Subject: Transfer cart for round loads, 5 t

Hello,

We build tanks and handle rolls and large pipes in several bays, each with its own crane. Between the bays we now depend on forklifts, which is slow and damages shells. We need a battery-driven, trackless transfer cart with a shallow trough in its deck. A crane sets the load down along the direction of travel, often one end first. An operator with a radio handset then walks beside the cart to the next bay.

Loads weigh up to 5,000 kg, and are 2 to 3 m long and 1 to 2.5 m in diameter. At standstill the cart must survive 7.5 t. It has to fit a parking space of 2.4 x 2.4 m with everything that sticks out. The deck may be 650 mm high at most. We also lift the empty cart by crane, so please stay under 2.5 t.

The floor is dry indoor concrete, out of plane by up to 15 mm across a cart's width. There are 10 mm door sills and one ramp of 1 in 20. The cart itself must turn round in a 4.2 m aisle.

A run is 60 m and should take less than four minutes. We make 40 round trips a shift, loaded one way, in two shifts, and charge overnight from a 230 V, 16 A socket.

People work close by. The cart must notice them on all four sides and stop within 0.5 m from full speed. Safety functions should reach performance level d of EN ISO 13849-1. A dead cart must be towable, but nobody passing by may be able to release its brakes.

We and our sister plants would take about 120 carts a year, at no more than 45,000 euros each. How and where you make them is up to you.

Regards,
Head of production logistics

# The design

**Getting 5 t under 650 mm**

I start with the weights. If the cart weighs about 2.04 t, the gross is 7.04 t, or 69 kN. With four wheel positions and the load in the middle, each carries about 17 kN.

The sills set the wheel size. A 300 mm wheel against a 10 mm sill needs 53.9/140 of its load as push, so two loaded casters need 35 x 0.385 = 13.5 kN. Wheels of 200 mm would need 17 kN. Wheels of 400 mm would climb more easily, but would lift everything above them by 100 mm, and the deck to the full 650. I take 300 mm. The trough's bottom then lies at 450 and the flat lands beside it at 550.

The trough is 1,520 wide and 100 deep, with a radius of 2,920, so even a 2.5 m shell rests on a line at the bottom. On a cross fall of 1 in 20 the load settles 2,920 x 0.05 = 146 mm off the middle. A deeper trough would take its depth straight from the frame.

That frame has only some 130 mm of height under the deck. Rolled beams would meet the curved deck only along an edge. I weld two box girders instead, each from a 10 mm sole and two webs whose heights follow the curve, with the deck as fourth side. The wheelbase is 1.26 m to the casters' swivels, and 1.37 m when the casters trail outward. For 7.5 t concentrated in its middle, each girder sees 73.6 x 1.37 / 4 / 2 = 12.6 kN m. Where the webs are notched for ventilation the modulus is about 136 cm3, which gives 93 MPa in S355. Cross ribs of 12 mm are halved into the girders. Short channels run between the ribs under the deck's middle seam.

**A warped floor under a stiff frame**

Such a frame will not twist by 15 mm, and 20 mm of polyurethane will not make up for it. On four fixed wheels, one drive wheel would lose its grip. A single middle caster would cure that, but would carry 35 kN alone and leave the near corners unsupported. So I hang two casters, 1,380 mm apart, on a rocker that swings 1 degree each way about a 50 mm pin. That follows 24 mm of warp, and still 20 mm when both casters trail inward. The girders' soles are the stops. A load centred lengthwise can sit some 370 mm off the middle, with the casters in their worst pose, before its weight alone brings the rocker to its stop; the outer caster then holds the cart.

Each caster has two crowned wheels, which can turn apart as it swivels; one wide wheel would scrub more. The trail is 110 mm and the thrust bearing's ball circle has a radius of 112.5, so the load of an evenly loaded pair stays just inside it.

**Driving, turning and stopping**

A steered axle at 45 degrees on this wheelbase swings the outer corner at 2.76 m, so the cart needs 5.5 m of aisle. Two separately driven wheels turn it about the middle of their axle. The farthest corner then runs at 1.87 m, and 3.74 m is enough.

On the ramp the cart needs 69 x (0.05 + 0.02) = 4.8 kN, or 363 N m at each drive wheel. A 1.75 kW motor with 11 N m, through a 70:1 reducer at 86 %, gives 660 N m, and 1,300 at its peak. The peak pull is 2 x 1,300 / 0.15 = 17.3 kN, above the 13.5 of the sill. At 1,500 rpm the cart does 20 m/min. A turn on the spot at full load is the tighter case. I estimate 5.2 kN m to start it, against 4.4 kN x 1.5 m = 6.6 kN m rated.

I could put the wheel on the reducer's own shaft, but then the reducer carries the cart. Each wheel instead runs between two spherical roller bearings in its own housings, and a gear coupling brings only torque. At its peak the 50 mm shaft end, counted as the 44.5 mm that its keyway leaves, sees 75 MPa; I use 42CrMo4. Housings and reducers are dowelled to one 25 mm plate, and shims between plate and reducers bring the couplings into line.

A spring-applied brake of 16 N m on each motor gives 1,120 N m at the wheel. On the level, and leaving out the rotors' inertia, both together slow the loaded cart at about 2.1 m/s2, so it would stop in 27 mm once they grip. One latching handle frees both brakes for towing. It lies in a pocket behind a bolted cover, and the cover goes back on only when the brakes are set. A freed cart can roll off down the ramp, with a slope of 0.05 against 0.02 of rolling resistance. So the near end has a flat eye for a rigid bar, which goes on before the brakes are freed. Over a sill the loaded cart needs 13.5 + 1.4 = 14.9 kN, which gives 19 MPa beside the eye's hole. The channel under the deck's seam stands right behind it and leads the pull on.

Three safety scanners look out below the skirts' straight edges: one at the near end, and one off each far corner, which sees two sides. Between the right skirt's lobes, the third would miss people closer than about 200 mm at both ends of that flank. Three stop buttons back them up.

**Power that slides out**

On the level, a round trip takes about 42 Wh at 70 % efficiency, so 80 trips take 3.4 kWh, and controls, contactors and brakes about 1.6 more. A 100 Ah battery at 48 V holds 4.8 kWh and would be flat. I take 200 Ah, 9.6 kWh. Lithium would save weight, but the price aim speaks for lead-acid, and the mass limit has room for eight blocks of 30 kg. They stand in a drawer that pulls out to the left on telescopic slides. The 25 A charger returns 5 kWh in a little over four hours, plus the finishing charge. Slots at the top of the walls give the gas 137 cm2, against the 74 that EN 62485-3 asks for.

A 200 A fuse sits close to the plus post. Main leads are 35 mm2 and motor leads 16 mm2. The control box is closed all round and hangs at the far end, with an aluminium back wall that sheds the controllers' heat. It also holds the receiver for the operator's radio handset, which isn't in the model. Its harness leaves through a split entry frame, and the longer leads lie on a plate above the motors' tails. Only the near scanner's lead and the casters' grease lines follow the rocker. The plug's leads ride with the drawer, and have loops that let it be pulled first.

**Making 120 a year**

At this number no press or die-casting tool pays. Nearly all plates are laser-cut, and folded where needed; slots in the girders' webs set the ribs' pitch. Wheel cores and bearing housings are sand-cast with 2 degrees of draft and then machined. The tyres are bought as press-on rings, so a worn tread doesn't cost a core. The frame doesn't fit our mill, so seats are levelled in the welding jig, then drilled and reamed.

Ribs and webs go together first, then walls and deck. The frame is turned over for the deck's seams before soles and drive plate close it. After painting, the battery slides in from the left. Rocker, wheel sets, gear motors and casters, all built on the bench, go in from below, and the wired box from the far end. In service, the outer wheel bearings are greased through windows behind two small covers, and the other points from nipples on the skirts.

**Check against the brief**

- Payload 5 t, and 7.5 t at standstill: the girders see 93 MPa even at 7.5 t. The rocker's more loaded cheek then takes 9 x 9.54 / 7.04 = 12.2 kN m on 78 cm3, or 156 MPa, against a yield of 345; the whole cart is to be proof-tested.
- Load landing one end first: missed. Held at its far end, a 2 m load puts 24.5 kN on the deck's edge, and a 3 m one 49 x 1.5 / 2.5 = 29.4. I estimate that the empty cart tips at 25.6 kN on the caster end. So the long load tips it. The short one's margin is thin, and to be tested: a shock of 5 % is enough. Feet under both ends must go down to the floor before a load lands, and block the drives while they are down; their size, mass and cost are still to be worked out.
- Space: met, 2,150 mm over the lifting lugs and about 2,170 long from the tow eye to the corner scanners' shelves. Deck height: met, 550.
- Mass: 2.04 t estimated, to be weighed. Four lugs with 40 mm eyes take the crane's shackles.
- Floor warp and ramp: met by calculation. Sill: the drives have the pull, but their treads need a grip of about 0.4 on the concrete; to be tested. Aisle: met, 3.74 m; the loaded turn on the spot is to be tested.
- 60 m run: met, three minutes. Two shifts and overnight charging: met on paper for level runs, at about half the battery; what the ramp adds is to be tested.
- People on all sides: met by layout. A 3 m load stands out 500 mm beyond each end of the deck, so the fields, which reach 3 m, must be set from its ends. The small covers on the skirts stand 2 mm beyond the corner scanners' axes and 350 mm away from them. At the near end they so shadow 2 x 2,010 / 350 = 11.5 mm, of which 6.5 lie outside the deck. The two far scanners face each other at one height; whether their beams disturb each other, and so stop the cart needlessly, is to be tested.
- Stop within 0.5 m: expected, to be tested with the scanners' delay, also loaded and near end first down the ramp, where the braked wheels carry least. Level d: scanners and encoders are rated for it; the complete chains must be validated.
- Towing: the brakes can be freed, and the near end has an eye for a rigid bar; the pull over a sill, and the effort through the reducers, are to be tested. Guarded brake release: met.
- Price: not costed, so the 45,000 euros aren't shown; bought parts, plate, welding hours and the feet must be priced before release. Lead-acid blocks, laser-cut plate and bought tyres serve it.

Two more weaknesses stay open. The wheels have no springs, so the load feels every sill; the buyer must still say what shock the shells bear, and the trough may need a soft lining. The drawer's front sags by an estimated 15 mm when fully out. That is to be measured with all eight blocks aboard, and calls for stiffer slides if the drawer binds.

**Still open: tipping**

The model that follows has no feet. They hold up the cart's release.

design.py (build123d, millimetres) builds the pieces and their assembly, and ends with product, the parts list, where each made piece names the folder of its shop programs. Its other words: bodies: what moves as one, the first standing still; joins: how the copies of a body hold; joints: a tree, each at 0 in the pose drawn; after: joints that move first; holds_by: the pair that keeps a setting, or hand, or load; lifts_off: kept on by its weight, or free to be pulled out; stops: copies that meet at the end of a range; couples: gears, screws, belts and cables; rolls: how it runs on the floor; cables: drawn only; order: each copy with the way it comes from, and how far; show: about six seconds of the product at work; comes_out: pulls right out; along: threaded on before the wire is fixed; carries: the load of its use; yearly: how many are made in a year; spec: the ratings, loads, sizes and flows of such a product; drives: what moves each axis; tools: tool points with their payload; unit: two parts of one bought reducer or screw. Part 1 of 5:

FILE: design.py
"""Trackless electric transfer cart for 5 t, with a trough deck.

x runs across the cart, y along the trough, z up. The casters and their rocker are at -y, the drive wheels and the control box at +y; the battery drawer opens to -x.
Of copies in pairs or fours, the lower numbers are on the right (+x).
"""

import math

from build123d import *


# ---------------------------------------------------------------- body
DECK_W, DECK_L, DECK_Z, DECK_T = 2000, 2000, 550, 10
CHORD, TROUGH_R, TROUGH_ANGLE = 1520, 2920, 14
DECK_BEND_R = 25
LIP = 5  # the deck's overhang
EDGE_BREAK, BREAK_OVER = 0.5, 80  # on the free edges of the deck and the large plates, and of their openings over this length
WALL_T = 10  # end plates and side bands
IN_X, IN_Y = DECK_W / 2 - LIP - WALL_T, DECK_L / 2 - LIP - WALL_T  # their inner faces
END_Z, BAND_Z = 215, 370  # their lower edges
SKIRT_T, SKIRT_Z, SKIRT_LAP = 5, 100, 30
SEAM_Z = BAND_Z + SKIRT_LAP / 2  # the walls' edges above this are welded
CLEARANCE = 50  # under the skirt's lobes
LOBE_Y, LOBE_L, LOBE_IN, LOBE_OUT = -620, 280, 90, 220  # middle of the near lobe, flat length, run of the inner and the outer slope
TAIL_Z, TAIL_END = (60, 125), 940  # the tail panel's lower edge rises toward its end, which is set back under the deck
LUG_Y, LUG_T, LUG_R, LUG_EYE, LUG_Z, LUG_FOOT_Z = 630, 20, 40, 40, 505, 415
LUG_ROOT = 85  # inside the band
TOW_T, TOW_R, TOW_EYE, TOW_OUT, TOW_Z = 20, 40, 40, 50, 390  # 40 below the trough's bottom, so that a bar's jaw fits under an overhanging load
REFLECTOR, REFLECTOR_X, REFLECTOR_Z = (150, 50, 6), 858, 447
COVER_W, COVER_H, COVER_T, COVER_Z = 160, 205, 12, 70
COVER_PINS = [(-55, 188), (55, 188)]  # from the middle of its lower edge
COVER_PIN_D, COVER_PIN_L, COVER_PIN_DEEP = 6, 12, 7  # ISO 2338
WINDOW_W, WINDOW_H, WINDOW_Z = 110, 110, 138  # behind the cover, for the grease gun
KNOB_D, KNOB_H, KNOB_Z, KNOB_STUD = 36, 22, 115, 26
KNOB_WASHER = (16, 8.4, 0.5)  # DIN 137, pressed flat; it keeps the knob from working loose

# ---------------------------------------------------------------- left side and far end
VENT, VENT_Z, BAND_VENTS = (120, 24), 516, (-350, -210, -70)  # with those of the far plate, 137 cm2 for the charging gas; EN 62485-3 asks for 74
STOP_Z, SIDE_STOP_Y, END_STOP_X, STOP_HOLE, STOP_ROOM, STOP_PLATE = 460, -925, 700, 60, 76, (90, 90, 4)
SIDE_ALARM, END_ALARM, ALARM_SCREWS, LEAD_HOLE = (-745, 455), (880, 290), [(-55, 0), (55, 0)], 20
SIDE_GREASE, END_GREASE = [(-480, 345), (-520, 345)], [(647, 295), (-647, 295)]  # right and left swivel; right and left inner wheel bearing
BULKHEAD_D, BULKHEAD_HEAD, BULKHEAD_DEEP, FITTING_L, LINE_D = 12, 8, 30, 18, 6
RELEASE_AT, RELEASE_BODY, RELEASE_SCREWS = (180, 175), (50, 56, 80), [(0, -40), (0, 40)]
POCKET, POCKET_Y, POCKET_T, POCKET_R = (250, 130, 76), 260, 4, 5  # length, height, depth; the release handle lies in it, behind the skirt
POCKET_WINDOW_H, POCKET_COVER, POCKET_BOLT_Y = 110, (320, 140, 4), 140
RELEASE_PIVOT, RELEASE_DRUM, RELEASE_WIRES, RELEASE_ANGLE = 22, 10, 12, 70  # the drum draws both wires by 12 mm
BRAKE_ARM, BRAKE_PIVOT, BRAKE_ANGLE, BOWDEN_D = 100, 46, 7, 6
CHARGER_AT, INLET_AT, EARTH_AT, CORNER_HOLE, RIGHT_HOLE = (-760, 200), (-940, 270), (-940, 355), (-960, 222), (948, 222)
EARTH_LUG_T, EARTH_LUG_L, LOCK_T = 1, 22, 0.6

# ---------------------------------------------------------------- running gear
WHEEL_D, WHEEL_W, TREAD_T, TYRE_BAND = 300, 150, 25, 5
TYRE_TIGHT, TYRE_LEAD, TYRE_LAND = 0.1, 0.1, 0.2  # the seat's interference; the land's clearance, and its part of the width
AXLE_Z = WHEEL_D / 2
DRIVE_X, DRIVE_Y = 750, 580
# A loaded pair of crowned wheels scrubs with 195 N m, so a turn on the spot starts with 5.2 kN m; the drives are rated for 6.6.
CASTER_X, CASTER_Y, TRAIL = 690, -680, 110
TWIN_W, TWIN_GAP, TWIN_CROWN = 80, 10, 2
DROP = 165  # from the pads to the drive axle
PAD_Z = AXLE_Z + DROP
CORE_D, RIM_ID, HUB_D, WEB_T = WHEEL_D - 2 * TREAD_T, 214, 124, 20
CORE_RIBS, CORE_RIB_T, DRAFT = 6, 14, 2
WHEEL_BORE = 65  # H7
WHEEL_KEY, HUB_KEY, MOTOR_KEY, BRAKE_KEY = (18, 11, 125, 7), (14, 9, 80, 5.5), (8, 7, 40, 4), (6, 6, 20, 3.5)  # DIN 6885: width, height, length, depth in the shaft
WHEEL_KEYWAY = 4.4  # DIN 6885, depth in the hub
ROLLER_BEARING, BALL_BEARING = (60, 110, 28), (50, 90, 20)  # 22212 and 6210
WHEEL_SEAL, SHAFT_SEAL = (70, 90, 10), (55, 72, 8)  # DIN 3760; the wheel seals' lips point away from the bearing, so that spent grease lifts them and leaves
TIGHT, SLIP = 0.02, 0.02  # m6 and g6 seats; N7 bores

HOUSING_AT = 85  # from the wheel's middle
HOUSING_W, HOUSING_BODY, HOUSING_R = 60, 54, 80
HOUSING_LIP, HOUSING_LIP_D, HOUSING_SEAT = 3, 76, 16
FOOT_L, FOOT_T, FOOT_BOLT, FOOT_SPOT, FOOT_GRIP = 270, 28, 110, 38, 26
FOOT_PIN_D, FOOT_PIN_L, FOOT_PIN_DEEP, PIN_SLIP_HOLE = 12, 30, 16, 12.2  # ISO 2338; it locates the housing on its pad
HOUSING_POCKET = (42, 120, 17)
CAP_D, CAP_T, CAP_PCD = 156, 12, 134
CAP_BOLTS = [(CAP_PCD / 2 * math.cos(math.radians(a)), CAP_PCD / 2 * math.sin(math.radians(a))) for a in (45, 135, 225, 315)]
CAP_THREAD = 18
BEARING_AT = HOUSING_AT + HOUSING_SEAT
BEARING_END = BEARING_AT + ROLLER_BEARING[2]
CAP_SPIGOT = HOUSING_AT + HOUSING_W - BEARING_END
FLOAT = 1.5  # the inner bearing locates the axle; the outer one slides so far each way in its housing
CAP_DOME, CAP_NIPPLE_R = 28, 44
COLLAR_D, COLLAR_T = 78, 8
CLIP_D, CLIP_W = 57, 2.15  # DIN 471 60 x 2
HUB_BORE, HUB_OUT, HUB_L, HUB_SCREW_Z, COUPLING_X, COUPLING_GAP = 50, 72, 90, 30, 422, 4
HUB_TEETH, COUPLING_L = (62, 14), 164  # the rows of teeth lie 142 apart, and so take 1.8 of offset
COUPLING_WEB = 2  # it keeps the sleeve between the hubs, and leaves them room to tilt and float
SHAFT_END = COUPLING_X + COUPLING_GAP / 2 - DRIVE_X
END_WASHER_D, END_WASHER_T, END_THREAD, CENTRE_DEEP = 70, 15, 35, 5
GUARD_W, GUARD_H, GUARD_L, GUARD_SPAN, GUARD_LIP_W, GUARD_T, GUARD_R = 124, 70, 196, 174, 112, 2, 2
GUARD_NOTCHES = (76, 92)  # no finger passes beside the wheel shaft; the inner one passes the hub's teeth, and the reducer's boss covers it
GUARD_FIXING, GUARD_POST_X, GUARD_POST = 40, 470, (110, 20)
GUARD_BOLTS = [(x, y) for x in (-76, 76) for y in (-60, 60)]

REDUCER_X, REDUCER_RATIO = 225, 70
REDUCER_W, REDUCER_R, REDUCER_NOSE, REDUCER_RISE = 124, 92, 170, 10
REDUCER_FOOT, REDUCER_FOOT_Y, REDUCER_SHIM = (220, 250, 25), -10, 2
REDUCER_BOLT_X, REDUCER_BOLT_Y, REDUCER_PIN_Y, REDUCER_PIN_L, REDUCER_PIN_OUT = 85, 85, -118, 55, 5
REDUCER_BOLTS = [(x, y) for x in (-REDUCER_BOLT_X, REDUCER_BOLT_X) for y in (-REDUCER_BOLT_Y, REDUCER_BOLT_Y)]
REDUCER_PINS = [(x, REDUCER_PIN_Y) for x in (-REDUCER_BOLT_X, REDUCER_BOLT_X)]
FLANGE_D, FLANGE_SPIGOT, FLANGE_PCD, FLANGE_T, MOTOR_SHAFT = 200, 130, 165, 12, 24  # IEC FF165
FLANGE_BOLTS = [(FLANGE_PCD / 2 * math.cos(math.radians(a)), FLANGE_PCD / 2 * math.sin(math.radians(a))) for a in (45, 135, 225, 315)]
MOTOR_D, MOTOR_L = 140, 260
MOTOR_Y, MOTOR_Z = DRIVE_Y - REDUCER_NOSE, AXLE_Z + REDUCER_RISE
MOTOR_BOX, MOTOR_PLUG_Z = (90, 75, 140, -62), 280  # terminal box: width, length, top above the axis, place along it
ENCODER_D, ENCODER_L, ENCODER_PLATE, ENCODER_BORE, ENCODER_COLLAR = 58, 34, 1.5, 12, 10

FORK_T, FORK_GAP, CROWN_Z, CROWN_T = 20, 2 * TWIN_W + 3 * TWIN_GAP, 315, 25
CROWN_FLOOR, CROWN_SEAT_D, CROWN_CLAMPS = 23, 286, [(x, y) for u, y in ((106, -122), (70, 152)) for x in (-u, u)]
CROWN_W, CROWN_FRONT, CROWN_BACK, LEG_R, LEG_TOP = 250, -140, 170, 45, 148
RACE_D, RACE_T, RACE_RECESS = 280, 24, 12
KINGPIN_PILOT, KINGPIN_COLLAR = 60, (78, 10)
KINGPIN_SHIM = (24, 17, 1)  # DIN 988
THRUST_Z = CROWN_Z + CROWN_FLOOR + RACE_T - RACE_RECESS
HEAD, HEAD_CORNER, HEAD_GAP, HEAD_WALL = (380, 290, 50), 60, 1, 5
HEAD_Z = THRUST_Z + RACE_RECESS + HEAD_GAP
HEAD_BOLTS = [(x, y) for x in (-160, 160) for y in (-60, 60)]
HEAD_RECESS_D, HEAD_BORE, HEAD_NIPPLE_Z = 251, 80, 8
SWIVEL_CAP_D, SWIVEL_CAP_H, SWIVEL_CAP_WALL, SWIVEL_BRIM_D, SWIVEL_BRIM_T = 100, 38, 4, 118, 3
SPACER_D = 60

# Both casters hang on one rocker, so the cart stands on three points, and both drive wheels bear on a floor that is warped by up to 24 mm.
ROCKER_W, ROCKER_T, ROCKER_Z, ROCKER_RIM = 420, 20, 160, 12  # between the cheeks, which the forks' crowns pass; a cheek's thickness, its lower edge, and its rim above the pads
ROCKER_STEP, ROCKER_KNEE, ROCKER_NECK, ROCKER_TIP_Z = 485, 430, (620, 300), 380  # a cheek rises outside the girder, and over the wheels' sweep
ROCKER_TIE_W, ROCKER_TIE_T = 280, 10  # the ties lie flat beside the scanner's shelf, and end short of the wheels' sweep
ROCK_GAP, ROCK_ANGLE = 8, 1  # under the girders' soles, which are its stops
PIVOT_Z, PIVOT_D, PIVOT_PLAY, PIVOT_FLOAT = 240, 50, 0.08, 1
PIVOT_BUSH, PIVOT_FLANGE = 60, (75, 5)
BOSS_D, BOSS_L, BOSS_FLANGE_D, BOSS_T, BOSS_PCD = 76, 30, 125, 11, 100
BOSS_PLAY = 0.8  # in the cheek's laser-cut hole; it is less than the screws', so the spigot takes the load
BOSS_BOLTS = [(BOSS_PCD / 2 * math.cos(math.radians(a)), BOSS_PCD / 2 * math.sin(math.radians(a))) for a in (45, 135, 225, 315)]
PIVOT_AT, PIVOT_T, PIVOT_FOOT_Z, PIVOT_CLAMP = 180, 25, 350, (100, 320)  # the two plates that hold its pin
SADDLE_W, SADDLE_H, SADDLE_GAP, SADDLE_SCREW_X, SADDLE_THREAD = 130, 44, 2, 45, 28

# ---------------------------------------------------------------- frame
PAD_T = 25
RIB_Z, RIB_T, RIB_PITCH = PAD_Z + PAD_T, 12, 420
RIB_YS = [k * RIB_PITCH for k in (-1, 0, 1, 2)]
RIB_HOLE, INNER_HOLE, OUTER_HOLE = 40, (150, 385), (800, 500)
HANGER_W, HANGER_Y = 64, -690
GAS_X, GAS_NOTCH, WEB_NOTCH, WEB_NOTCHES = 905, (110, 70), (100, 25), (-300, -120)  # the charging gas runs up under the deck through these
RIB_FLANGE_W, RIB_FLANGE_T = 80, 10
GIRDER_X, GIRDER_W, GIRDER_T, SOLE_W, SOLE_T, LAP_Z = 400, 100, 10, 116, 10, 400
GIRDER_Z = RIB_Z - SOLE_T
GIRDER_IN, GIRDER_OUT, GIRDER_END = GIRDER_X - GIRDER_W / 2, GIRDER_X + GIRDER_W / 2, TAIL_END - SKIRT_T
BEAM_W, BEAM_H, BEAM_T = 80, 45, 6
BAY = RIB_PITCH - RIB_T
PAD_W, PAD_L = 1920, 460
DRIVE_BAY_Y = (RIB_YS[2] + RIB_YS[3]) / 2
PAD_WINDOW_W, PAD_WINDOW_L = 170, 300
STIFFENER_H, STIFFENER_AT = 60, 76
SHELF, SHELF_Z, SHELF_CABLE, WALL_SHELF_W = (200, 100, 10), 188, (-38, -28), 144
# Axis and turn of each scanner. The far and the right one stand off the far corners, so that each looks along its flank too.
NEAR_SCANNER, FAR_SCANNER, RIGHT_SCANNER = (0, -770, 180), (-995, 1010, 45), (995, 1010, -45)
SCANNER_H, SCANNER_SCREWS = SHELF_Z - CLEARANCE, [(x, y) for x in (-60, 60) for y in (-35, 35)]
CABLE_PLATE_X, CABLE_PLATE_END, CABLE_PLATE_T, CABLE_PLATE_Z = (-880, 540), 230, 4, 250
SLOT_PLAY = 0.2

# ---------------------------------------------------------------- battery drawer
TRAY_Y, TRAY_Z, TRAY_W, TRAY_H, TRAY_END, TRAY_T, TRAY_R = -185, 65, 340, 120, 700, 4, 5
TRAY_FRONT, TRAY_BOLT_Y, TRAY_BOLT_Z, OPENING_Z = (470, 295, 5), 220, 215, 345
HAND_HOLE, HAND_HOLE_AT = (160, 80), (-80, 296)  # the battery plug lies behind it
SLIDE_L, SLIDE_H, SLIDE_T, SLIDE_X, SLIDE_Z, SLIDE_PITCH = 1600, 80, 26, -975, 140, 370
SLIDE_SCREWS = [SLIDE_L / 2 + k * SLIDE_PITCH for k in (-2, -1, 0, 1, 2)]  # from its front end
SLIDE_SLOT = 11  # the middle screw places a slide; the other four stand in slots of this length
SLIDE_AT, SLIDE_SHIM, SLIDE_SHIM_DROP = TRAY_W / 2 + SLIDE_T, (30, 64, 2), 18
RAIL_AT, RAIL_T, RAIL_Z, RAIL_END, RAIL_NOTCH = SLIDE_AT + SLIDE_SHIM[2], 8, 95, 640, (100, 90)
BLOCK, POST_X, POST_H, LINK_PITCH = (322, 178, 226), 75, 8, 182  # 6 V 200 Ah
BATTERY_X, GROUP_PITCH = -90, 790  # one row, in two groups of four
GROUP_XS = [BATTERY_X - GROUP_PITCH / 2, BATTERY_X + GROUP_PITCH / 2]
BLOCK_XS = [x + k * LINK_PITCH for x in GROUP_XS for k in (-1.5, -0.5, 0.5, 1.5)]
BRIDGE_PITCH = GROUP_PITCH - 3 * LINK_PITCH
BLOCK_TOP = TRAY_Z + TRAY_T + BLOCK[2]
LINK_W, LINK_T, LUG_L, POST_D = 24, 3, 45, 22
BOOT_WALL, BOOT_TIGHT, BOOT_MOUTH = 3.5, 0.8, 18
CLAMP, CLAMP_BOLT_X, CLAMP_ROD_L, CLAMP_ROD_OUT = (40, 20, 5, 780), 372, 270, 13
CLAMP_PAD, CLAMP_GAP = (720, 40, 10), 7  # the foam is squeezed to this gap, so that it presses on every block
BATTERY_FUSE, BATTERY_FUSE_Z, FUSE_ENTRY, FUSE_COLLAR = ((170, 56), 55, (156, 0)), 245, 45, 8  # class T: base, height, screw pattern
CONNECTOR, CONNECTOR_NOSE, CONNECTOR_HOOD, CONNECTOR_POLE, CONNECTOR_HOLES = (80, 56, 26), 24, 3, 13, [(36, 0), (64.6, 0)]  # SB175
CONNECTOR_Y, CONNECTOR_Z, CONNECTOR_SPACER = 24, 273, (12, 6.4, 28)  # the tip of its fixed half, beside the drawer's opening
PLUG_REST, PLUG_REST_Y, PLUG_REST_Z, UNPLUGGED = (65, 50, 5, 110), -47, 239.5, 50  # an angle on the drawer; the plug is pulled so far onto it
DRAIN_D = 30

# ---------------------------------------------------------------- control box
# Places on its walls and on the mounting plate are (u, z), with u = -x to the right of whoever faces the box.
BOX_Y, BOX_Z, BOX_W, BOX_D, BOX_T, BOX_R, BOX_WALL_T = 840, 70, 1100, 210, 2, 2, 5
BOX_H = PAD_Z - BOX_T - BOX_Z
BOX_SPAN, BOX_MIDDLE = 1200, BOX_Z + BOX_H / 2
BOX_FRONT, BOX_BACK = BOX_Y + BOX_D / 2 + BOX_WALL_T, BOX_Y - BOX_D / 2 - BOX_WALL_T
BOX_BOLT_X, BOX_BOLT_YS, BOX_HOLE = 575, (760, 840), 12
GASKET_W, GASKET_T, GASKET_GAP = 20, 3, 2  # the foam is squeezed to this gap
PANEL, DOOR, PLATE, DOOR_U = (240, 230, 2), (420, 230, 2), (BOX_W, BOX_H, 10), 334
PANEL_Y, PLATE_Y = BOX_FRONT + GASKET_GAP + PANEL[2], BOX_BACK - GASKET_GAP
ISOLATOR_AT, DISPLAY_AT = (45, 240), (-45, 240)
KEY_AT, RESET_AT, PENDANT_AT, AERIAL_AT = [(u, 140) for u in (66, 22, -22, -66)]
BIG_BARREL, SMALL_BARREL, BUTTON_HOLE = 50, 20, 22.3
ENTRY, ENTRY_Z, ENTRY_PITCH, ENTRY_COLUMNS = (300, 64, 10), 269, 21, 12
ENTRY_SCREWS = [(x, y) for x in (-141, 141) for y in (-20, 20)]
UNIT_FOOT = 4
# Units: base, height, screw pattern; and their middles
CONTROLLER, CONTROLLER_AT = ((220, 90), 55, (206, 70)), [(-275, 243), (275, 243)]
STUD_U, STUD_V, STUD_W, STUD_MINUS, STUD_PLUS, SIGNAL_PLUG = 70, 45, 20, -5, -30, -72
STUD_H = 15
CONTACTOR, CONTACTOR_AT, CONTACTOR_STUD = ((56, 90), 72, (0, 76)), [(360, 140), (460, 140)], 17
FUSE, FUSE_AT, FUSE_STUD = ((130, 36), 28, (116, 0)), (205, 115), 30
BRANCH, BRANCH_AT, BRANCH_STUD, BRANCH_WAY = ((130, 40), 36, (116, 0)), (255, 166), 40, 10
RESISTOR, RESISTOR_AT = ((90, 30), 20, (76, 0)), (460, 243)
CONVERTER, CONVERTER_AT = ((130, 70), 42, (116, 50)), (60, 150)
RECEIVER, RECEIVER_AT = ((110, 84), 45, (96, 0)), (-110, 150)
SAFETY, SAFETY_AT = ((120, 84), 90, (106, 0)), (-458, 243)
CHARGER = ((270, 140), 72, (256, 110))
BOARD, BOARD_CORNER, BOARD_AT, STANDOFF_H = (290, 100, 1.6), 2, (-375, 143), 10
BOARD_HOLES = [(x, y) for x in (-140, 0, 140) for y in (-45, 45)]
PLUG_ROW, PLUG_H = 33, 12
PLUGS = {  # middle of each keyed header on the board, and its poles
    "side stop": (35, PLUG_ROW, 4), "left stop": (9, PLUG_ROW, 4), "right stop": (-17, PLUG_ROW, 4), "release": (-43, PLUG_ROW, 4),
    "right brake": (-64, PLUG_ROW, 2), "left brake": (-80, PLUG_ROW, 2), "side alarm": (-96, PLUG_ROW, 2), "far alarm": (-112, PLUG_ROW, 2), "charger": (-128, PLUG_ROW, 2),
    "safety in": (-112, 0, 9), "safety out": (-62, 0, 7),
    "supply": (128, -PLUG_ROW, 2), "key": (112, -PLUG_ROW, 2), "reset": (91, -PLUG_ROW, 4), "first contactor": (65, -PLUG_ROW, 4), "second contactor": (39, -PLUG_ROW, 4),
    "receiver": (3, -PLUG_ROW, 6), "left controller": (-44, -PLUG_ROW, 8), "right controller": (-91, -PLUG_ROW, 8),
}
POWER_D, PHASE_D, SIGNAL_D, WIRE_D = 12, 9, 6, 5  # 35 mm2, 16 mm2, multicore leads
PHASE_PITCH, SIGNAL_PITCH = 10, 8

# ---------------------------------------------------------------- catalogue units
HEXAGON_STANDOFF_MALE_M = 3  # both threads, major diameter
HEXAGON_STANDOFF_MALE_PITCH = 0.5  # thread pitch
HEXAGON_STANDOFF_MALE_L = 10  # length of the hexagon, the height that it gives
HEXAGON_STANDOFF_MALE_STUD = 6  # stud length
HEXAGON_STANDOFF_MALE_AF = 5.5  # width across flats
HEXAGON_STANDOFF_MALE_DEPTH = 6  # female thread depth

TAPER_ROLLER_BEARING_BORE = 50  # bore
TAPER_ROLLER_BEARING_OD = 90  # outside diameter
TAPER_ROLLER_BEARING_T = 21.75  # width in all, back to back
TAPER_ROLLER_BEARING_B = 20  # width of the inner ring
TAPER_ROLLER_BEARING_CW = 17  # width of the outer ring
TAPER_ROLLER_BEARING_RI = 1.5  # inner ring: corner radius at the back, smallest
TAPER_ROLLER_BEARING_RO = 1.5  # outer ring: corner radius at the back, smallest
TAPER_ROLLER_BEARING_ROLLER = 9.4  # roller diameter, middle
TAPER_ROLLER_BEARING_N = 20  # rollers
TAPER_ROLLER_BEARING_ANGLE = 15.996  # outer raceway from the axis
TAPER_ROLLER_BEARING_LEAN = 14.12  # roller axis from the shaft's axis
TAPER_ROLLER_BEARING_APEX = -127.99  # height where the cones meet
TAPER_ROLLER_BEARING_S = 143.474  # from there to the roller's middle

THRUST_BALL_BEARING_BORE = 200  # bore of the shaft washer
THRUST_BALL_BEARING_OD = 250  # outside diameter of the housing washer
THRUST_BALL_BEARING_H = 37  # height
THRUST_BALL_BEARING_HB = 203  # bore of the housing washer, clear of the shaft
THRUST_BALL_BEARING_R = 1.1  # smallest corner radius of the washers
THRUST_BALL_BEARING_BALL = 19.05  # ball diameter
THRUST_BALL_BEARING_N = 30  # balls

SPRING_BRAKE_OD = 128  # coil body's diameter
SPRING_BRAKE_L = 57.4  # length from the mounting face
SPRING_BRAKE_PCD = 112  # circle of the three mounting screws
SPRING_BRAKE_HOLE = 6.4  # hole for a mounting screw
SPRING_BRAKE_SLEEVE = 10  # diameter of the spacer sleeves round the screws
SPRING_BRAKE_FLANGE = 9  # thickness of the steel flange on z = 0; 0 if the disc rubs on the machine's own face
SPRING_BRAKE_DISC = 9  # friction disc's thickness
SPRING_BRAKE_PLATE = 7  # armature plate's thickness
SPRING_BRAKE_GAP = 0.2  # air gap when braked
SPRING_BRAKE_BORE = 20  # hub's bore, H7
SPRING_BRAKE_KEY = 6  # keyway's width
SPRING_BRAKE_KH = 2.8  # keyway's depth in the hub
SPRING_BRAKE_HUB = 34  # hub's outer diameter
SPRING_BRAKE_HL = 20  # hub's length
SPRING_BRAKE_WIRE = 1.8  # lead's outer diameter

EXTERNAL_CIRCLIP_T = 2  # ring thickness
EXTERNAL_CIRCLIP_LUG = 7.4  # height of the lugs, across the ring
EXTERNAL_CIRCLIP_B = 5.8  # ring's width opposite the gap
EXTERNAL_CIRCLIP_HOLE = 2.5  # plier holes
EXTERNAL_CIRCLIP_WIDE = 5.0  # width of a lug, along the ring
EXTERNAL_CIRCLIP_GROOVE = 57  # groove diameter
EXTERNAL_CIRCLIP_GAP = 6.3  # gap between the lugs, fitted

GREASE_NIPPLE_D = 8  # thread, major diameter
GREASE_NIPPLE_DEEP = 5.5  # length of the thread
GREASE_NIPPLE_AF = 9  # hexagon, across flats
GREASE_NIPPLE_BODY = 3  # height of the hexagon
GREASE_NIPPLE_ANGLE = 0  # the head's lean from the thread's axis
GREASE_NIPPLE_Z = 3  # height at which the head's axis leaves the thread's
GREASE_NIPPLE_OUT = 0  # along the head's axis to its foot
GREASE_NIPPLE_HEAD = 6.5  # diameter of the head's bead, which the coupler grips

EMERGENCY_STOP_D = 22  # threaded body in the hole
EMERGENCY_STOP_COLLAR = 29.5  # collar diameter
EMERGENCY_STOP_COLLAR_H = 11  # collar height
EMERGENCY_STOP_HEAD = 40  # mushroom head diameter
EMERGENCY_STOP_HEAD_H = 19  # head height
EMERGENCY_STOP_RISE = 39  # head's top above the panel, without a key
EMERGENCY_STOP_TRAVEL = 5  # travel to the latch
EMERGENCY_STOP_KEY_D = 0  # lock barrel in the head, 0 for twist release
EMERGENCY_STOP_PANEL = 2  # panel thickness that it is drawn for
EMERGENCY_STOP_MAX_PANEL = 5  # thickest panel
EMERGENCY_STOP_NUT = 29  # fixing ring diameter
EMERGENCY_STOP_NUT_H = 6  # fixing ring height
EMERGENCY_STOP_DEEP = 47  # depth behind the panel's front, without solder tabs
EMERGENCY_STOP_BLOCK_W = 10  # width of one contact block
EMERGENCY_STOP_BLOCK_L = 38  # length of the contact blocks
EMERGENCY_STOP_BLOCKS = 2  # contact blocks side by side
EMERGENCY_STOP_SCREW = 5.5  # head of a terminal screw, turned from behind (0: solder tabs)
EMERGENCY_STOP_TERM_W = 0  # solder tab's width (0: screw terminals)
EMERGENCY_STOP_TERM_T = 0  # solder tab's thickness
EMERGENCY_STOP_TERM_L = 0  # solder tab's length

KEY_SELECTOR_SWITCH_BEZEL = 30  # bezel diameter
KEY_SELECTOR_SWITCH_RIM = 9  # bezel height above the panel
KEY_SELECTOR_SWITCH_FACE = 19  # diameter of the turning part in the bezel
KEY_SELECTOR_SWITCH_TALL = 42  # highest point above the panel
KEY_SELECTOR_SWITCH_DRAWN = 45  # pointer as drawn, left of upright
KEY_SELECTOR_SWITCH_PANEL = 2  # panel thickness that the nut is drawn for
KEY_SELECTOR_SWITCH_BLOCKS = 1  # contact blocks, side by side
KEY_SELECTOR_SWITCH_DEPTH = 45  # depth behind the panel's front, without wires

INDUSTRIAL_PUSH_BUTTON_BEZEL = 29.5  # bezel diameter
INDUSTRIAL_PUSH_BUTTON_BEZEL_H = 11  # bezel height
INDUSTRIAL_PUSH_BUTTON_THREAD = 22  # barrel thread, major diameter
INDUSTRIAL_PUSH_BUTTON_BUTTON = 22.5  # button diameter
INDUSTRIAL_PUSH_BUTTON_RAISE = 0  # button's top above the bezel
INDUSTRIAL_PUSH_BUTTON_TRAVEL = 4  # button travel
INDUSTRIAL_PUSH_BUTTON_PANEL = 2  # panel thickness for which the nut is drawn
INDUSTRIAL_PUSH_BUTTON_BLOCKS = [-10, 0]  # x of each contact block's middle
INDUSTRIAL_PUSH_BUTTON_BLOCK_L = 40  # contact block length, along y
INDUSTRIAL_PUSH_BUTTON_DEPTH = 52  # depth behind the panel's front

PITCH = {3: 0.5, 4: 0.7, 5: 0.8, 6: 1, 8: 1.25, 10: 1.5, 12: 1.75, 16: 2}  # ISO 261, coarse
CLEAR = {3: 3.2, 5: 5.5, 6: 6.6, 8: 9, 10: 11, 12: 13.5, 16: 18}  # ISO 273
UP, DOWN = (Align.CENTER, Align.CENTER, Align.MIN), (Align.CENTER, Align.CENTER, Align.MAX)


# ================================================================ shared features
def outline(corners):
    """A flat shape through corners (x, y) or (x, y, radius)."""
    with BuildSketch() as shape:
        Polygon(*[corner[:2] for corner in corners], align=None)
        for x, y, radius in (corner for corner in corners if len(corner) == 3):
            fillet(shape.vertices().sort_by_distance((x, y, 0))[0], radius)
    return shape.sketch


def mirrored(corners):
    """The corners of a right half, and then those of the left."""
    return [*corners, *[(-x, *rest) for x, *rest in reversed(corners)]]


def contour(steps):
    """(radius, z) along a turned surface given as (diameter, z) or (diameter, z, chamfer); a chamfer at either end breaks the edge to that end's face."""
    points = []
    for k, (d, z, *edge) in enumerate(steps):
        if not edge:
            points.append((d / 2, z))
            continue
        size = edge[0]  # at an end, + breaks an outside edge and - the mouth of a bore
        before = (steps[k - 1][0] / 2, steps[k - 1][1]) if k else (d / 2 - size, z)
        after = (steps[k + 1][0] / 2, steps[k + 1][1]) if k + 1 < len(steps) else (d / 2 - size, z)
        for r, h in (before, after):
            far = math.hypot(r - d / 2, h - z)
            points.append((d / 2 + (r - d / 2) * abs(size) / far, z + (h - z) * abs(size) / far))
    return points


def turned(outside, inside=None):
    """A piece turned about z; both surfaces are listed with z rising."""
    bore = contour(inside) if inside else [(0, outside[0][1]), (0, outside[-1][1])]
    with BuildPart() as piece:
        with BuildSketch(Plane.XZ):
            Polygon(*contour(outside), *reversed(bore), align=None)
        revolve(axis=Axis.Z)
    return piece.part


def ring(outer, inner, length, edge=0.5):
    """Outside and inside of a plain ring with broken edges."""
    return [(outer, 0, edge), (outer, length, edge)], [(inner, 0, -edge), (inner, length, -edge)]


def holes(points, d):
    with Locations(*points):
        Hole(d / 2)


def tap_drill(d):
    return round(d - PITCH[d] + 0.01, 1)


def blind_hole(d, depth, core, core_depth):
    """A tapped or reamed hole down from z = 0, with the drilled hole and its point below."""
    return turned([(0.01, -core_depth - 0.3 * core), (core, -core_depth), (core, -depth), (d, -depth), (d, 0)])


def pin_hole(d, depth):
    """Reamed for a pressed dowel."""
    return blind_hole(d - TIGHT, depth, d - 0.2, depth + 0.5)


def tapped(d, depth):
    return blind_hole(d, depth, tap_drill(d), depth + 3 * PITCH[d])


def keyway(key, d, z):
    """The room of a parallel key on the +x side of a shaft along z."""
    width, height, length, deep = key
    with BuildPart() as room:
        with BuildSketch(Plane(origin=(d / 2 - deep, 0, z), x_dir=(0, 0, 1), z_dir=(1, 0, 0))):
            SlotOverall(length, width)
        extrude(amount=height)
    return room.part


def plate(size, corner=0, bores=()):
    """A rectangular plate about its middle, with bores as (points, diameter)."""
    with BuildPart() as piece:
        with BuildSketch():
            RectangleRounded(*size[:2], corner) if corner else Rectangle(*size[:2])
        extrude(amount=size[2])
        for points, d in bores:
            holes(points, d)
    return piece.part


def broken(piece, seam=DECK_Z, sides=(0, -1)):
    """A large plate that lies flat, with the edges broken that a hand meets: its long openings, and its outline but for what lies above seam and is welded. sides: its lower (0) and upper (-1) face."""
    with BuildPart() as wall:
        add(piece)
        faces = [wall.faces().sort_by(Axis.Z)[side] for side in sides]
        rims = [edge for face in faces for edge in face.outer_wire().edges() if edge.bounding_box().min.Y < seam]
        openings = [edge for face in faces for rim in face.inner_wires() if rim.bounding_box().size.X > BREAK_OVER for edge in rim.edges()]
        chamfer(rims + openings, EDGE_BREAK)
    return wall.part


def trough_section(width, height, t, r):
    """A folded U; its floor's underside lies on y = 0."""
    w = width / 2
    return outline(mirrored([(w, 0, r + t), (w, height), (w - t, height), (w - t, t, r)]))


def hat_section(width, height, span, t, r):
    """A folded trough with outward flanges; its floor's underside lies on y = 0."""
    w = width / 2
    return outline(mirrored([(w, 0, r + t), (w, height - t, r), (span / 2, height - t), (span / 2, height), (w - t, height, r + t), (w - t, t, r)]))


def folded_tray(width, height, span, length, lip_w, lip, t, r):
    """Such a trough along y, with a lip folded up at each end."""
    out = length / 2 + r + t
    with BuildPart() as tray:
        with BuildSketch(Plane.XZ):
            add(hat_section(width, height, span, t, r))
        extrude(amount=length / 2, both=True)
        with BuildSketch(Plane.YZ):
            add(trough_section(2 * out, lip, t, r))
        extrude(amount=lip_w / 2, both=True)
    return tray.part


def channel(width, height, t, length):
    """A channel along z, its back on y = 0 and its legs toward +y."""
    with BuildPart() as piece:
        with BuildSketch():
            Polygon(*mirrored([(width / 2, 0), (width / 2, height), (width / 2 - t, height), (width / 2 - t, t)]), align=None)
        extrude(amount=length / 2, both=True)
    return piece.part


# ================================================================ deck and outer plates
SIN, COS = math.sin(math.radians(TROUGH_ANGLE)), math.cos(math.radians(TROUGH_ANGLE))
TROUGH_RUN = (CHORD / 2 - TROUGH_R * SIN) / COS  # straight from the end of the arc to the crease
TROUGH_Z = DECK_Z - TROUGH_R * (1 - COS) - TROUGH_RUN * SIN
CREASE_RUN = (DECK_BEND_R + DECK_T) * math.tan(math.radians(TROUGH_ANGLE / 2))


def deck_line(below, to):
    """The right half of the deck's section, so far below its top face: arc, straight, crease and land."""
    radius, crease = TROUGH_R + below, DECK_BEND_R + DECK_T - below
    x, z = CHORD / 2 + CREASE_RUN, DECK_Z - DECK_BEND_R - DECK_T
    arc_end, crease_start, crease_end = (radius * SIN, TROUGH_Z + TROUGH_R - radius * COS), (x - crease * SIN, z + crease * COS), (x, z + crease)
    with BuildLine() as line:
        RadiusArc((0, TROUGH_Z - below), arc_end, -radius)
        Line(arc_end, crease_start)
        RadiusArc(crease_start, crease_end, crease)
        Line(crease_end, (to, DECK_Z - below))
    return line.line


def under_deck(corners):
    """A cross plate whose top follows the deck; corners run from under the land to the middle of its lower edge."""
    with BuildSketch() as shape:
        with BuildLine():
            add(deck_line(DECK_T, IN_X))
            Polyline((IN_X, DECK_Z - DECK_T), *corners)
            mirror(about=Plane.YZ)
        make_face()
    return shape.sketch


def make_deck_half():
    """Two halves meet on the centre beam, since the whole deck is wider than the laser's table"""
    with BuildPart() as deck:
        with BuildSketch(Plane.XZ):
            with BuildLine():
                add(deck_line(0, DECK_W / 2))
                add(deck_line(DECK_T, DECK_W / 2))
                Line((0, TROUGH_Z), (0, TROUGH_Z - DECK_T))
                Line((DECK_W / 2, DECK_Z), (DECK_W / 2, DECK_Z - DECK_T))
            make_face()
        extrude(amount=DECK_L / 2, both=True)
        ends, side = deck.faces().filter_by(Axis.Y).edges(), deck.faces().sort_by(Axis.X)[-1].edges()
        chamfer([edge for edge in ends + side if edge.center().X > 0], EDGE_BREAK)  # the middle seam is welded
    return deck.part


def end_plate(bottom):
    with BuildPart() as end:
        extrude(under_deck([(IN_X, bottom), (0, bottom)]), WALL_T, dir=(0, 0, 1))
    return end.part


def vents(places):
    with BuildSketch() as slots:
        with Locations(*[(x, VENT_Z) for x in places]):
            SlotOverall(*VENT)
    return slots.sketch


def gas_notches():
    """In the top edge of a cross plate, under both lands."""
    with BuildSketch() as notches:
        with Locations(*mirrored([(GAS_X, DECK_Z - DECK_T)])):
            RectangleRounded(GAS_NOTCH[0], 2 * GAS_NOTCH[1], 20)
    return notches.sketch


def around(middle, points):
    return [(middle[0] + x, middle[1] + y) for x, y in points]


def make_near_plate():
    return broken(end_plate(END_Z), SEAM_Z)


def make_far_plate():
    """It ends level with the bands, above the skirt that is set back there, and has two stop buttons and two vents"""
    with BuildPart() as end:
        add(end_plate(BAND_Z))
        extrude(vents((-GAS_X, GAS_X)), WALL_T, mode=Mode.SUBTRACT)
        holes(mirrored([(END_STOP_X, STOP_Z)]), STOP_HOLE)
    return broken(end.part, SEAM_Z)


def band_plate():
    top = DECK_Z - DECK_T
    with BuildPart() as band:
        with BuildSketch():
            with Locations((0, (BAND_Z + top) / 2)):
                Rectangle(2 * (IN_Y + WALL_T), top - BAND_Z)
            with Locations((-LUG_Y, LUG_FOOT_Z), (LUG_Y, LUG_FOOT_Z)):
                Rectangle(LUG_T + SLOT_PLAY, top, align=(Align.CENTER, Align.MIN), mode=Mode.SUBTRACT)  # the lugs drop into these slots
        extrude(amount=WALL_T)
    return band.part


def make_side_band():
    return broken(band_plate(), SEAM_Z)


def make_left_band():
    """With the battery's vents, a stop button and a beacon"""
    with BuildPart() as band:
        add(band_plate())
        extrude(vents(BAND_VENTS), WALL_T, mode=Mode.SUBTRACT)
        holes([(SIDE_STOP_Y, STOP_Z)], STOP_HOLE)
        holes([SIDE_ALARM], LEAD_HOLE)
        holes(around(SIDE_ALARM, ALARM_SCREWS), CLEAR[6])
    return broken(band.part, SEAM_Z)


def make_stop_plate():
    """Behind the hole in the thick wall; the button clamps 5 mm at most"""
    return plate(STOP_PLATE, 5, [([(0, 0)], BUTTON_HOLE)])


def make_lug():
    """x = 0 is the band's outer face."""
    top, root = DECK_Z - DECK_T, -WALL_T - LUG_ROOT
    with BuildPart() as lug:
        with BuildSketch():
            with BuildLine():
                eye = CenterArc((LUG_R, LUG_Z), LUG_R, 0, 360, mode=Mode.PRIVATE)
                touch = []
                for (x, z), way in (((LIP, top), -1), ((0, LUG_FOOT_Z), 1)):
                    angle = math.atan2(z - LUG_Z, x - LUG_R) + way * math.acos(LUG_R / math.hypot(x - LUG_R, z - LUG_Z))
                    touch.append((LUG_R + LUG_R * math.cos(angle), LUG_Z + LUG_R * math.sin(angle)))
                Polyline(touch[0], (LIP, top), (root, top), (root, LUG_Z), (-2 * WALL_T, LUG_FOOT_Z), (0, LUG_FOOT_Z), touch[1])
                ThreePointArc(touch[1], eye @ 0, touch[0])
            make_face()
        extrude(amount=LUG_T)
        holes([(LUG_R, LUG_Z)], LUG_EYE)
    return lug.part


def make_tow_eye():
    """It lies flat, so that a bar's jaw can turn on it, and is welded to the near plate in front of the near beam. Its origin is in the eye."""
    with BuildPart() as eye:
        with BuildSketch():
            Circle(TOW_R)
            Rectangle(2 * TOW_R, TOW_OUT, align=(Align.CENTER, Align.MIN))
        extrude(amount=TOW_T)
        Hole(TOW_EYE / 2)
    return eye.part


TAIL_Y = DRIVE_Y + LOBE_L / 2


def skirt(opening):
    """x is the cart's y. The lobes cover the caster and the drive wheel; opening: the corners of a notch between them."""
    top, half = BAND_Z + SKIRT_LAP, LOBE_L / 2
    edge = [(-IN_Y, top), (-IN_Y, SKIRT_Z), (LOBE_Y - half - LOBE_OUT, SKIRT_Z), (LOBE_Y - half, CLEARANCE, 60), (LOBE_Y + half, CLEARANCE, 30), (LOBE_Y + half + LOBE_IN, SKIRT_Z, 20), *opening,
            (DRIVE_Y - half - LOBE_IN, SKIRT_Z, 20), (DRIVE_Y - half, CLEARANCE, 30), (TAIL_Y - SKIRT_LAP, CLEARANCE, 60), (TAIL_Y + SKIRT_LAP, COVER_Z), (TAIL_Y + SKIRT_LAP, top)]
    with BuildPart() as side:
        with BuildSketch():
            add(outline(edge))
            with Locations((DRIVE_Y, WINDOW_Z + WINDOW_H / 2)):
                RectangleRounded(WINDOW_W, WINDOW_H, 15, mode=Mode.SUBTRACT)
        extrude(amount=SKIRT_T)
        holes([(DRIVE_Y + x, COVER_Z + y) for x, y in COVER_PINS], CLEAR[6])
        holes([(DRIVE_Y, KNOB_Z)], CLEAR[8])
    return side.part


def make_right_skirt():
    return broken(skirt([]), SEAM_Z)


TRAY_BOLTS = [(TRAY_Y + y, TRAY_BOLT_Z) for y in (-TRAY_BOLT_Y, TRAY_BOLT_Y)]
SOCKET_SCREWS = [(CONNECTOR_Y + x, CONNECTOR_Z) for x, _ in CONNECTOR_HOLES]
POCKET_AT, POCKET_BOLTS, IN_POCKET = (POCKET_Y, RELEASE_AT[1]), mirrored([(POCKET_BOLT_Y, 0)]), (POCKET_Y - RELEASE_AT[0], 0)


def make_left_skirt():
    """Open for the battery drawer and the brake release; it carries the battery socket and the swivels' grease nipples"""
    near, far = TRAY_Y - RAIL_AT, TRAY_Y + RAIL_AT
    with BuildPart() as side:
        add(skirt([(near, SKIRT_Z), (near, OPENING_Z, 10), (far, OPENING_Z, 10), (far, SKIRT_Z)]))
        with Locations(POCKET_AT):
            add(plate((POCKET[0], POCKET_WINDOW_H, SKIRT_T), 10), mode=Mode.SUBTRACT)
        holes(TRAY_BOLTS + around(POCKET_AT, POCKET_BOLTS), CLEAR[8])
        holes(SOCKET_SCREWS, CLEAR[6])
        holes(SIDE_GREASE, BULKHEAD_D + 0.5)
    return broken(side.part, SEAM_Z)


def release_cutouts():
    """For the release's body and its two screws."""
    with BuildSketch() as cutouts:
        with Locations(IN_POCKET):
            RectangleRounded(RELEASE_BODY[0] + 1, RELEASE_BODY[1] + 1, 4)
            with Locations(*RELEASE_SCREWS):
                Circle(CLEAR[6] / 2)
    return cutouts.sketch


def make_release_pocket():
    """Welded behind the skirt's window, so that nothing outside can catch the handle; z = 0 is its back"""
    length, height, depth = POCKET
    with BuildPart() as pocket:
        with BuildSketch(Plane.YZ):
            add(trough_section(height, depth, POCKET_T, POCKET_R))
        extrude(amount=length / 2, both=True)
        extrude(release_cutouts(), POCKET_T, mode=Mode.SUBTRACT)
    return pocket.part


def make_release_cover():
    """It takes a spanner to reach the handle, and the cover only goes back on once the brakes are set"""
    return broken(plate(POCKET_COVER, 15, [(POCKET_BOLTS, CLEAR[8])]))


def make_skirt_tail():
    with BuildPart() as tail:
        extrude(outline([(TAIL_Y, TAIL_Z[0], 3), (TAIL_END, TAIL_Z[1], 10), (TAIL_END, BAND_Z), (TAIL_Y, BAND_Z)]), SKIRT_T, dir=(0, 0, 1))
    return broken(tail.part, END_Z)


def make_near_skirt():
    with BuildPart() as strip:
        with BuildSketch():
            with Locations((0, SKIRT_Z)):
                Rectangle(2 * (IN_X - SKIRT_T), END_Z + SKIRT_LAP - SKIRT_Z, align=(Align.CENTER, Align.MIN))
        extrude(amount=SKIRT_T)
    return broken(strip.part, END_Z)


def unit_screws(unit, at=(0, 0)):
    dx, dy = unit[2]
    return sorted({(at[0] + s * dx / 2, at[1] + t * dy / 2) for s in (-1, 1) for t in (-1, 1)})


CHARGER_SCREWS = unit_screws(CHARGER, CHARGER_AT)

def make_far_skirt():
    """It caps the girders, is open for the control box, and carries charger, inlet, beacon and two grease nipples"""
    with BuildPart() as strip:
        with BuildSketch():
            add(under_deck([(IN_X, TAIL_Z[1]), (0, TAIL_Z[1])]))
            with Locations((0, TROUGH_Z - DECK_T)):
                Rectangle(BEAM_W + 10, 2 * BEAM_H + 10, mode=Mode.SUBTRACT)  # clears the end beam
            Rectangle(BOX_SPAN + 10, PAD_Z + 3, align=(Align.CENTER, Align.MIN), mode=Mode.SUBTRACT)
            add(gas_notches(), mode=Mode.SUBTRACT)
        extrude(amount=SKIRT_T, dir=(0, 0, 1))
        holes(mirrored([(END_STOP_X, STOP_Z)]), STOP_ROOM)
        holes([END_ALARM, CORNER_HOLE, RIGHT_HOLE], LEAD_HOLE)
        holes(around(END_ALARM, ALARM_SCREWS), CLEAR[6])
        holes(END_GREASE, BULKHEAD_D + 0.5)
        holes([INLET_AT], BIG_BARREL + 0.5)
        holes([EARTH_AT], CLEAR[5])
        holes(CHARGER_SCREWS, 5)
    return broken(strip.part, SEAM_Z)


def make_inspection_cover():
    """z = 0 is its back."""
    with BuildPart() as cover:
        extrude(outline(mirrored([(COVER_W / 2, 0, 6), (COVER_W / 2, COVER_H, 20)])), COVER_T, dir=(0, 0, 1))
        holes([(0, KNOB_Z - COVER_Z)], CLEAR[8])
        with Locations(*[Location((x, y, 0), (180, 0, 0)) for x, y in COVER_PINS]):
            add(pin_hole(COVER_PIN_D, COVER_PIN_DEEP), mode=Mode.SUBTRACT)
    return cover.part


KNOB_RELIEF = (6.2, 3)
KNOB = [(8, -KNOB_STUD, 1), (8, -KNOB_RELIEF[1]), (KNOB_RELIEF[0], -KNOB_RELIEF[1]), (KNOB_RELIEF[0], 0), (KNOB_D, 0, 1), (KNOB_D, KNOB_H, 4)]


def make_cover_knob():
    return turned(KNOB)


def make_reflector():
    with BuildPart() as reflector:
        add(plate(REFLECTOR, 4))
        chamfer(reflector.faces().sort_by(Axis.Z)[-1].edges(), 1.5)
    return reflector.part


# ================================================================ frame
def girder_web(x):
    """A girder is a welded box: a sole, two webs, and the deck as its fourth side. The ribs are halved into it as its diaphragms. The sketch's x is the cart's y."""
    top = TROUGH_Z + TROUGH_R - math.sqrt((TROUGH_R + DECK_T) ** 2 - x**2)
    with BuildPart() as web:
        with BuildSketch():
            with Locations((-IN_Y, RIB_Z)):
                Rectangle(IN_Y + GIRDER_END, top - RIB_Z, align=Align.MIN)
            with Locations(*[(y, LAP_Z) for y in RIB_YS]):
                Rectangle(RIB_T + SLOT_PLAY, top, align=(Align.CENTER, Align.MAX), mode=Mode.SUBTRACT)
            with Locations(*[(y, top) for y in WEB_NOTCHES]):
                RectangleRounded(WEB_NOTCH[0], 2 * WEB_NOTCH[1], 15, mode=Mode.SUBTRACT)
        extrude(amount=GIRDER_T)
    return web.part


def make_inner_web():
    return girder_web(GIRDER_IN)


def make_outer_web():
    return girder_web(GIRDER_OUT - GIRDER_T)


WEB_XS = (GIRDER_IN + GIRDER_T / 2, GIRDER_OUT - GIRDER_T / 2)
SOLE_END = DRIVE_BAY_Y - PAD_L / 2  # the drive pad goes on from here
SOLE_Y = (SOLE_END - IN_Y) / 2


def make_girder_sole():
    return plate((SOLE_W, IN_Y + SOLE_END, SOLE_T))


def make_rib():
    step = BAND_Z + SKIRT_LAP + 8  # the skirt and its weld pass below this
    with BuildPart() as rib:
        with BuildSketch():
            add(under_deck([(IN_X, step), (IN_X - SKIRT_T, step), (IN_X - SKIRT_T, RIB_Z), (0, RIB_Z)]))
            with Locations(*mirrored([(x, LAP_Z) for x in WEB_XS])):
                Rectangle(GIRDER_T + SLOT_PLAY, DECK_Z, align=(Align.CENTER, Align.MIN), mode=Mode.SUBTRACT)
            add(gas_notches(), mode=Mode.SUBTRACT)
        extrude(amount=RIB_T, dir=(0, 0, 1))
        holes(mirrored([INNER_HOLE, OUTER_HOLE]), RIB_HOLE)
    return rib.part


def make_rib_flange():
    return plate((2 * GIRDER_X - SOLE_W, RIB_FLANGE_W, RIB_FLANGE_T))


NEAR_BAY, END_BAY = IN_Y + RIB_YS[0] - RIB_T / 2, IN_Y - RIB_YS[-1] - RIB_T / 2
BEAM_Z = TROUGH_Z - DECK_T


def make_centre_beam():
    return channel(BEAM_W, BEAM_H, BEAM_T, BAY)


def make_near_beam():
    return channel(BEAM_W, BEAM_H, BEAM_T, NEAR_BAY)


def make_end_beam():
    return channel(BEAM_W, BEAM_H, BEAM_T, END_BAY)


def make_stiffener():
    return plate((BAY, STIFFENER_H, RIB_T))


PIN_D, SADDLE_Z = PIVOT_D - PIVOT_PLAY, PIVOT_Z + SADDLE_GAP / 2
SADDLE_SCREWS = [(x, SADDLE_Z, PIVOT_T / 2) for x in (-SADDLE_SCREW_X, SADDLE_SCREW_X)]


def pivot_section(seat):
    with BuildSketch() as section:
        add(under_deck([(IN_X, 0), (0, 0)]))
        add(outline(mirrored([(SADDLE_W / 2, SADDLE_Z), (GIRDER_IN, PIVOT_FOOT_Z), (GIRDER_IN, DECK_Z)])), mode=Mode.INTERSECT)
        with Locations((0, BEAM_Z)):
            Rectangle(BEAM_W + SLOT_PLAY, 2 * BEAM_H, mode=Mode.SUBTRACT)  # the near beam lies in this notch
        with Locations((0, PIVOT_Z)):
            Circle(seat / 2, mode=Mode.SUBTRACT)
        with Locations(*mirrored([INNER_HOLE])):
            Circle(RIB_HOLE / 2, mode=Mode.SUBTRACT)
        with Locations(*mirrored([PIVOT_CLAMP])):
            Circle(CLEAR[6] / 2, mode=Mode.SUBTRACT)  # they hold it on the mill
    return section.sketch


def make_pivot_plate():
    """Two stand between the girders, right under the trough's bottom. Their saddles rest on the rocker's pin, and are welded in line on a mandrel."""
    with BuildPart() as saddle:
        extrude(pivot_section(PIN_D), PIVOT_T, dir=(0, 0, 1))
        with Locations(*[Location(point, (90, 0, 0)) for point in SADDLE_SCREWS]):
            add(tapped(12, SADDLE_THREAD), mode=Mode.SUBTRACT)
    return saddle.part


def make_lead_hanger():
    """Under the left land; it keeps two leads off the rocker. Its origin is in the hole."""
    half, top = HANGER_W / 2, DECK_Z - DECK_T - OUTER_HOLE[1]
    with BuildPart() as hanger:
        extrude(outline(mirrored([(half, -half, 20), (half, top)])), RIB_T, dir=(0, 0, 1))
        Hole(RIB_HOLE / 2)
    return hanger.part


HOUSING_BOLTS = [(u * (HOUSING_AT + HOUSING_BODY / 2), y) for u in (1, -1) for y in (-FOOT_BOLT, FOOT_BOLT)]  # from the wheel's middle
HOUSING_PINS = [(x, 0) for x, _ in HOUSING_BOLTS[::2]]


def on_drive_pad(wheel, reducer):
    return [point for x, points in ((DRIVE_X, wheel), (REDUCER_X, reducer)) for point in mirrored(around((x, DRIVE_Y - DRIVE_BAY_Y), points))]


# The pads lie with their seats up (z = PAD_T); in the cart they are turned over about y.
# The seats are levelled in the welding jig and not milled, since the frame is larger than the mill's table
DRIVE_PAD_PINS = on_drive_pad(HOUSING_PINS, [])
DRIVE_PAD_SEATS = on_drive_pad([], REDUCER_PINS)  # reamed; a gear motor slides into its coupling first, and its dowels are then pressed through the foot into the frame
DRIVE_PAD_THREADS = {16: on_drive_pad(HOUSING_BOLTS, REDUCER_BOLTS), 10: mirrored([(BOX_BOLT_X, y - DRIVE_BAY_Y) for y in BOX_BOLT_YS])}


def make_drive_pad():
    """Housings and reducers are dowelled to this one plate. It is welded to webs and stiffeners along the edges of its windows, which also let in grit and paint."""
    with BuildPart() as pad:
        with BuildSketch():
            Rectangle(PAD_W, PAD_L)
            RectangleRounded(PAD_WINDOW_W, PAD_WINDOW_L, 25, mode=Mode.SUBTRACT)
            for x, width in ((GIRDER_X, GIRDER_W - GIRDER_T), (DRIVE_X, 2 * STIFFENER_AT)):
                with Locations((-x, 0), (x, 0)):
                    RectangleRounded(width, PAD_WINDOW_L, 25, mode=Mode.SUBTRACT)
        extrude(amount=PAD_T)
        holes(DRIVE_PAD_PINS, PIN_SLIP_HOLE)
        holes(DRIVE_PAD_SEATS, FOOT_PIN_D - TIGHT)
        for d, points in DRIVE_PAD_THREADS.items():
            holes(points, d)
    return broken(pad.part, sides=[-1])


GUARD_POST_H, GUARD_THREAD = PAD_Z - AXLE_Z - GUARD_H, 14
GUARD_POST_HOLES = [(x, -GUARD_POST_H / 2, GUARD_POST[1] / 2) for x in (-GUARD_FIXING, GUARD_FIXING)]


def make_guard_post():
    with BuildPart() as post:
        add(plate((GUARD_POST[0], GUARD_POST_H, GUARD_POST[1])))
        with Locations(*[Location(point, (90, 0, 0)) for point in GUARD_POST_HOLES]):
            add(tapped(8, GUARD_THREAD), mode=Mode.SUBTRACT)
    return post.part


RAIL_HOLES = [(SLIDE_X + x, SLIDE_Z) for x in SLIDE_SCREWS]


def slide_holes(height):
    """For one slide's screws. The slots lie along the slide, so they take up the scatter of its pitch and still hold its height."""
    with BuildSketch() as row:
        for k, (x, _) in enumerate(RAIL_HOLES):
            with Locations((x, height)):
                Circle(CLEAR[8] / 2) if k == len(RAIL_HOLES) // 2 else SlotOverall(SLIDE_SLOT, CLEAR[8])
    return row.sketch


def make_tray_rail():
    """It hangs under both girders and carries one slide. The battery plug passes its notch."""
    front, (long, deep) = SKIRT_T - IN_X, RAIL_NOTCH
    with BuildPart() as rail:
        extrude(outline([(front, RAIL_Z), (RAIL_END, RAIL_Z, 10), (RAIL_END, 2 * SLIDE_Z - RAIL_Z), (GIRDER_X + SOLE_W / 2, GIRDER_Z), (front + long, GIRDER_Z), (front + long, GIRDER_Z - deep, 20), (front, GIRDER_Z - deep)]), RAIL_T, dir=(0, 0, 1))
        extrude(slide_holes(SLIDE_Z), RAIL_T, mode=Mode.SUBTRACT)
    return broken(rail.part, SLIDE_Z)


def sensor_shelf(shape, leads=(SHELF_CABLE,)):
    """Its origin is on the scanner's axis, and +y is outward."""
    with BuildPart() as shelf:
        extrude(shape, SHELF[2], dir=(0, 0, 1))
        holes(SCANNER_SCREWS, 6)
        holes(leads, LEAD_HOLE)
    return shelf.part


def make_sensor_shelf():
    """Between the rocker's ties."""
    return sensor_shelf(outline(mirrored([(SHELF[0] / 2, -SHELF[1] / 2), (SHELF[0] / 2, SHELF[1] / 2)])))


def make_corner_shelf():
    """It wraps the far left corner, and stands out beyond the scanner's window as its guard. Turned over, it fits the right corner, where the lead takes the other hole."""
    x, y, turn = FAR_SCANNER
    with BuildSketch() as shape:
        with Locations((0, SHELF[1] / 2)):
            RectangleRounded(WALL_SHELF_W, 2 * SHELF[1], 20, align=(Align.CENTER, Align.MAX))
        with Locations(Rot(0, 0, -turn) * Pos(-IN_X - SKIRT_T - x, TAIL_END - y)):
            Rectangle(DECK_W, DECK_L, align=(Align.MIN, Align.MAX), mode=Mode.SUBTRACT)
    return sensor_shelf(shape.sketch, mirrored([SHELF_CABLE]))


BRAKE_WINDOW, BRAKE_WINDOW_Y, TIE_XS, TIE_YS = (110, 80), 100, (-700, -550, -400, -120, 400, 500), (135, 215)
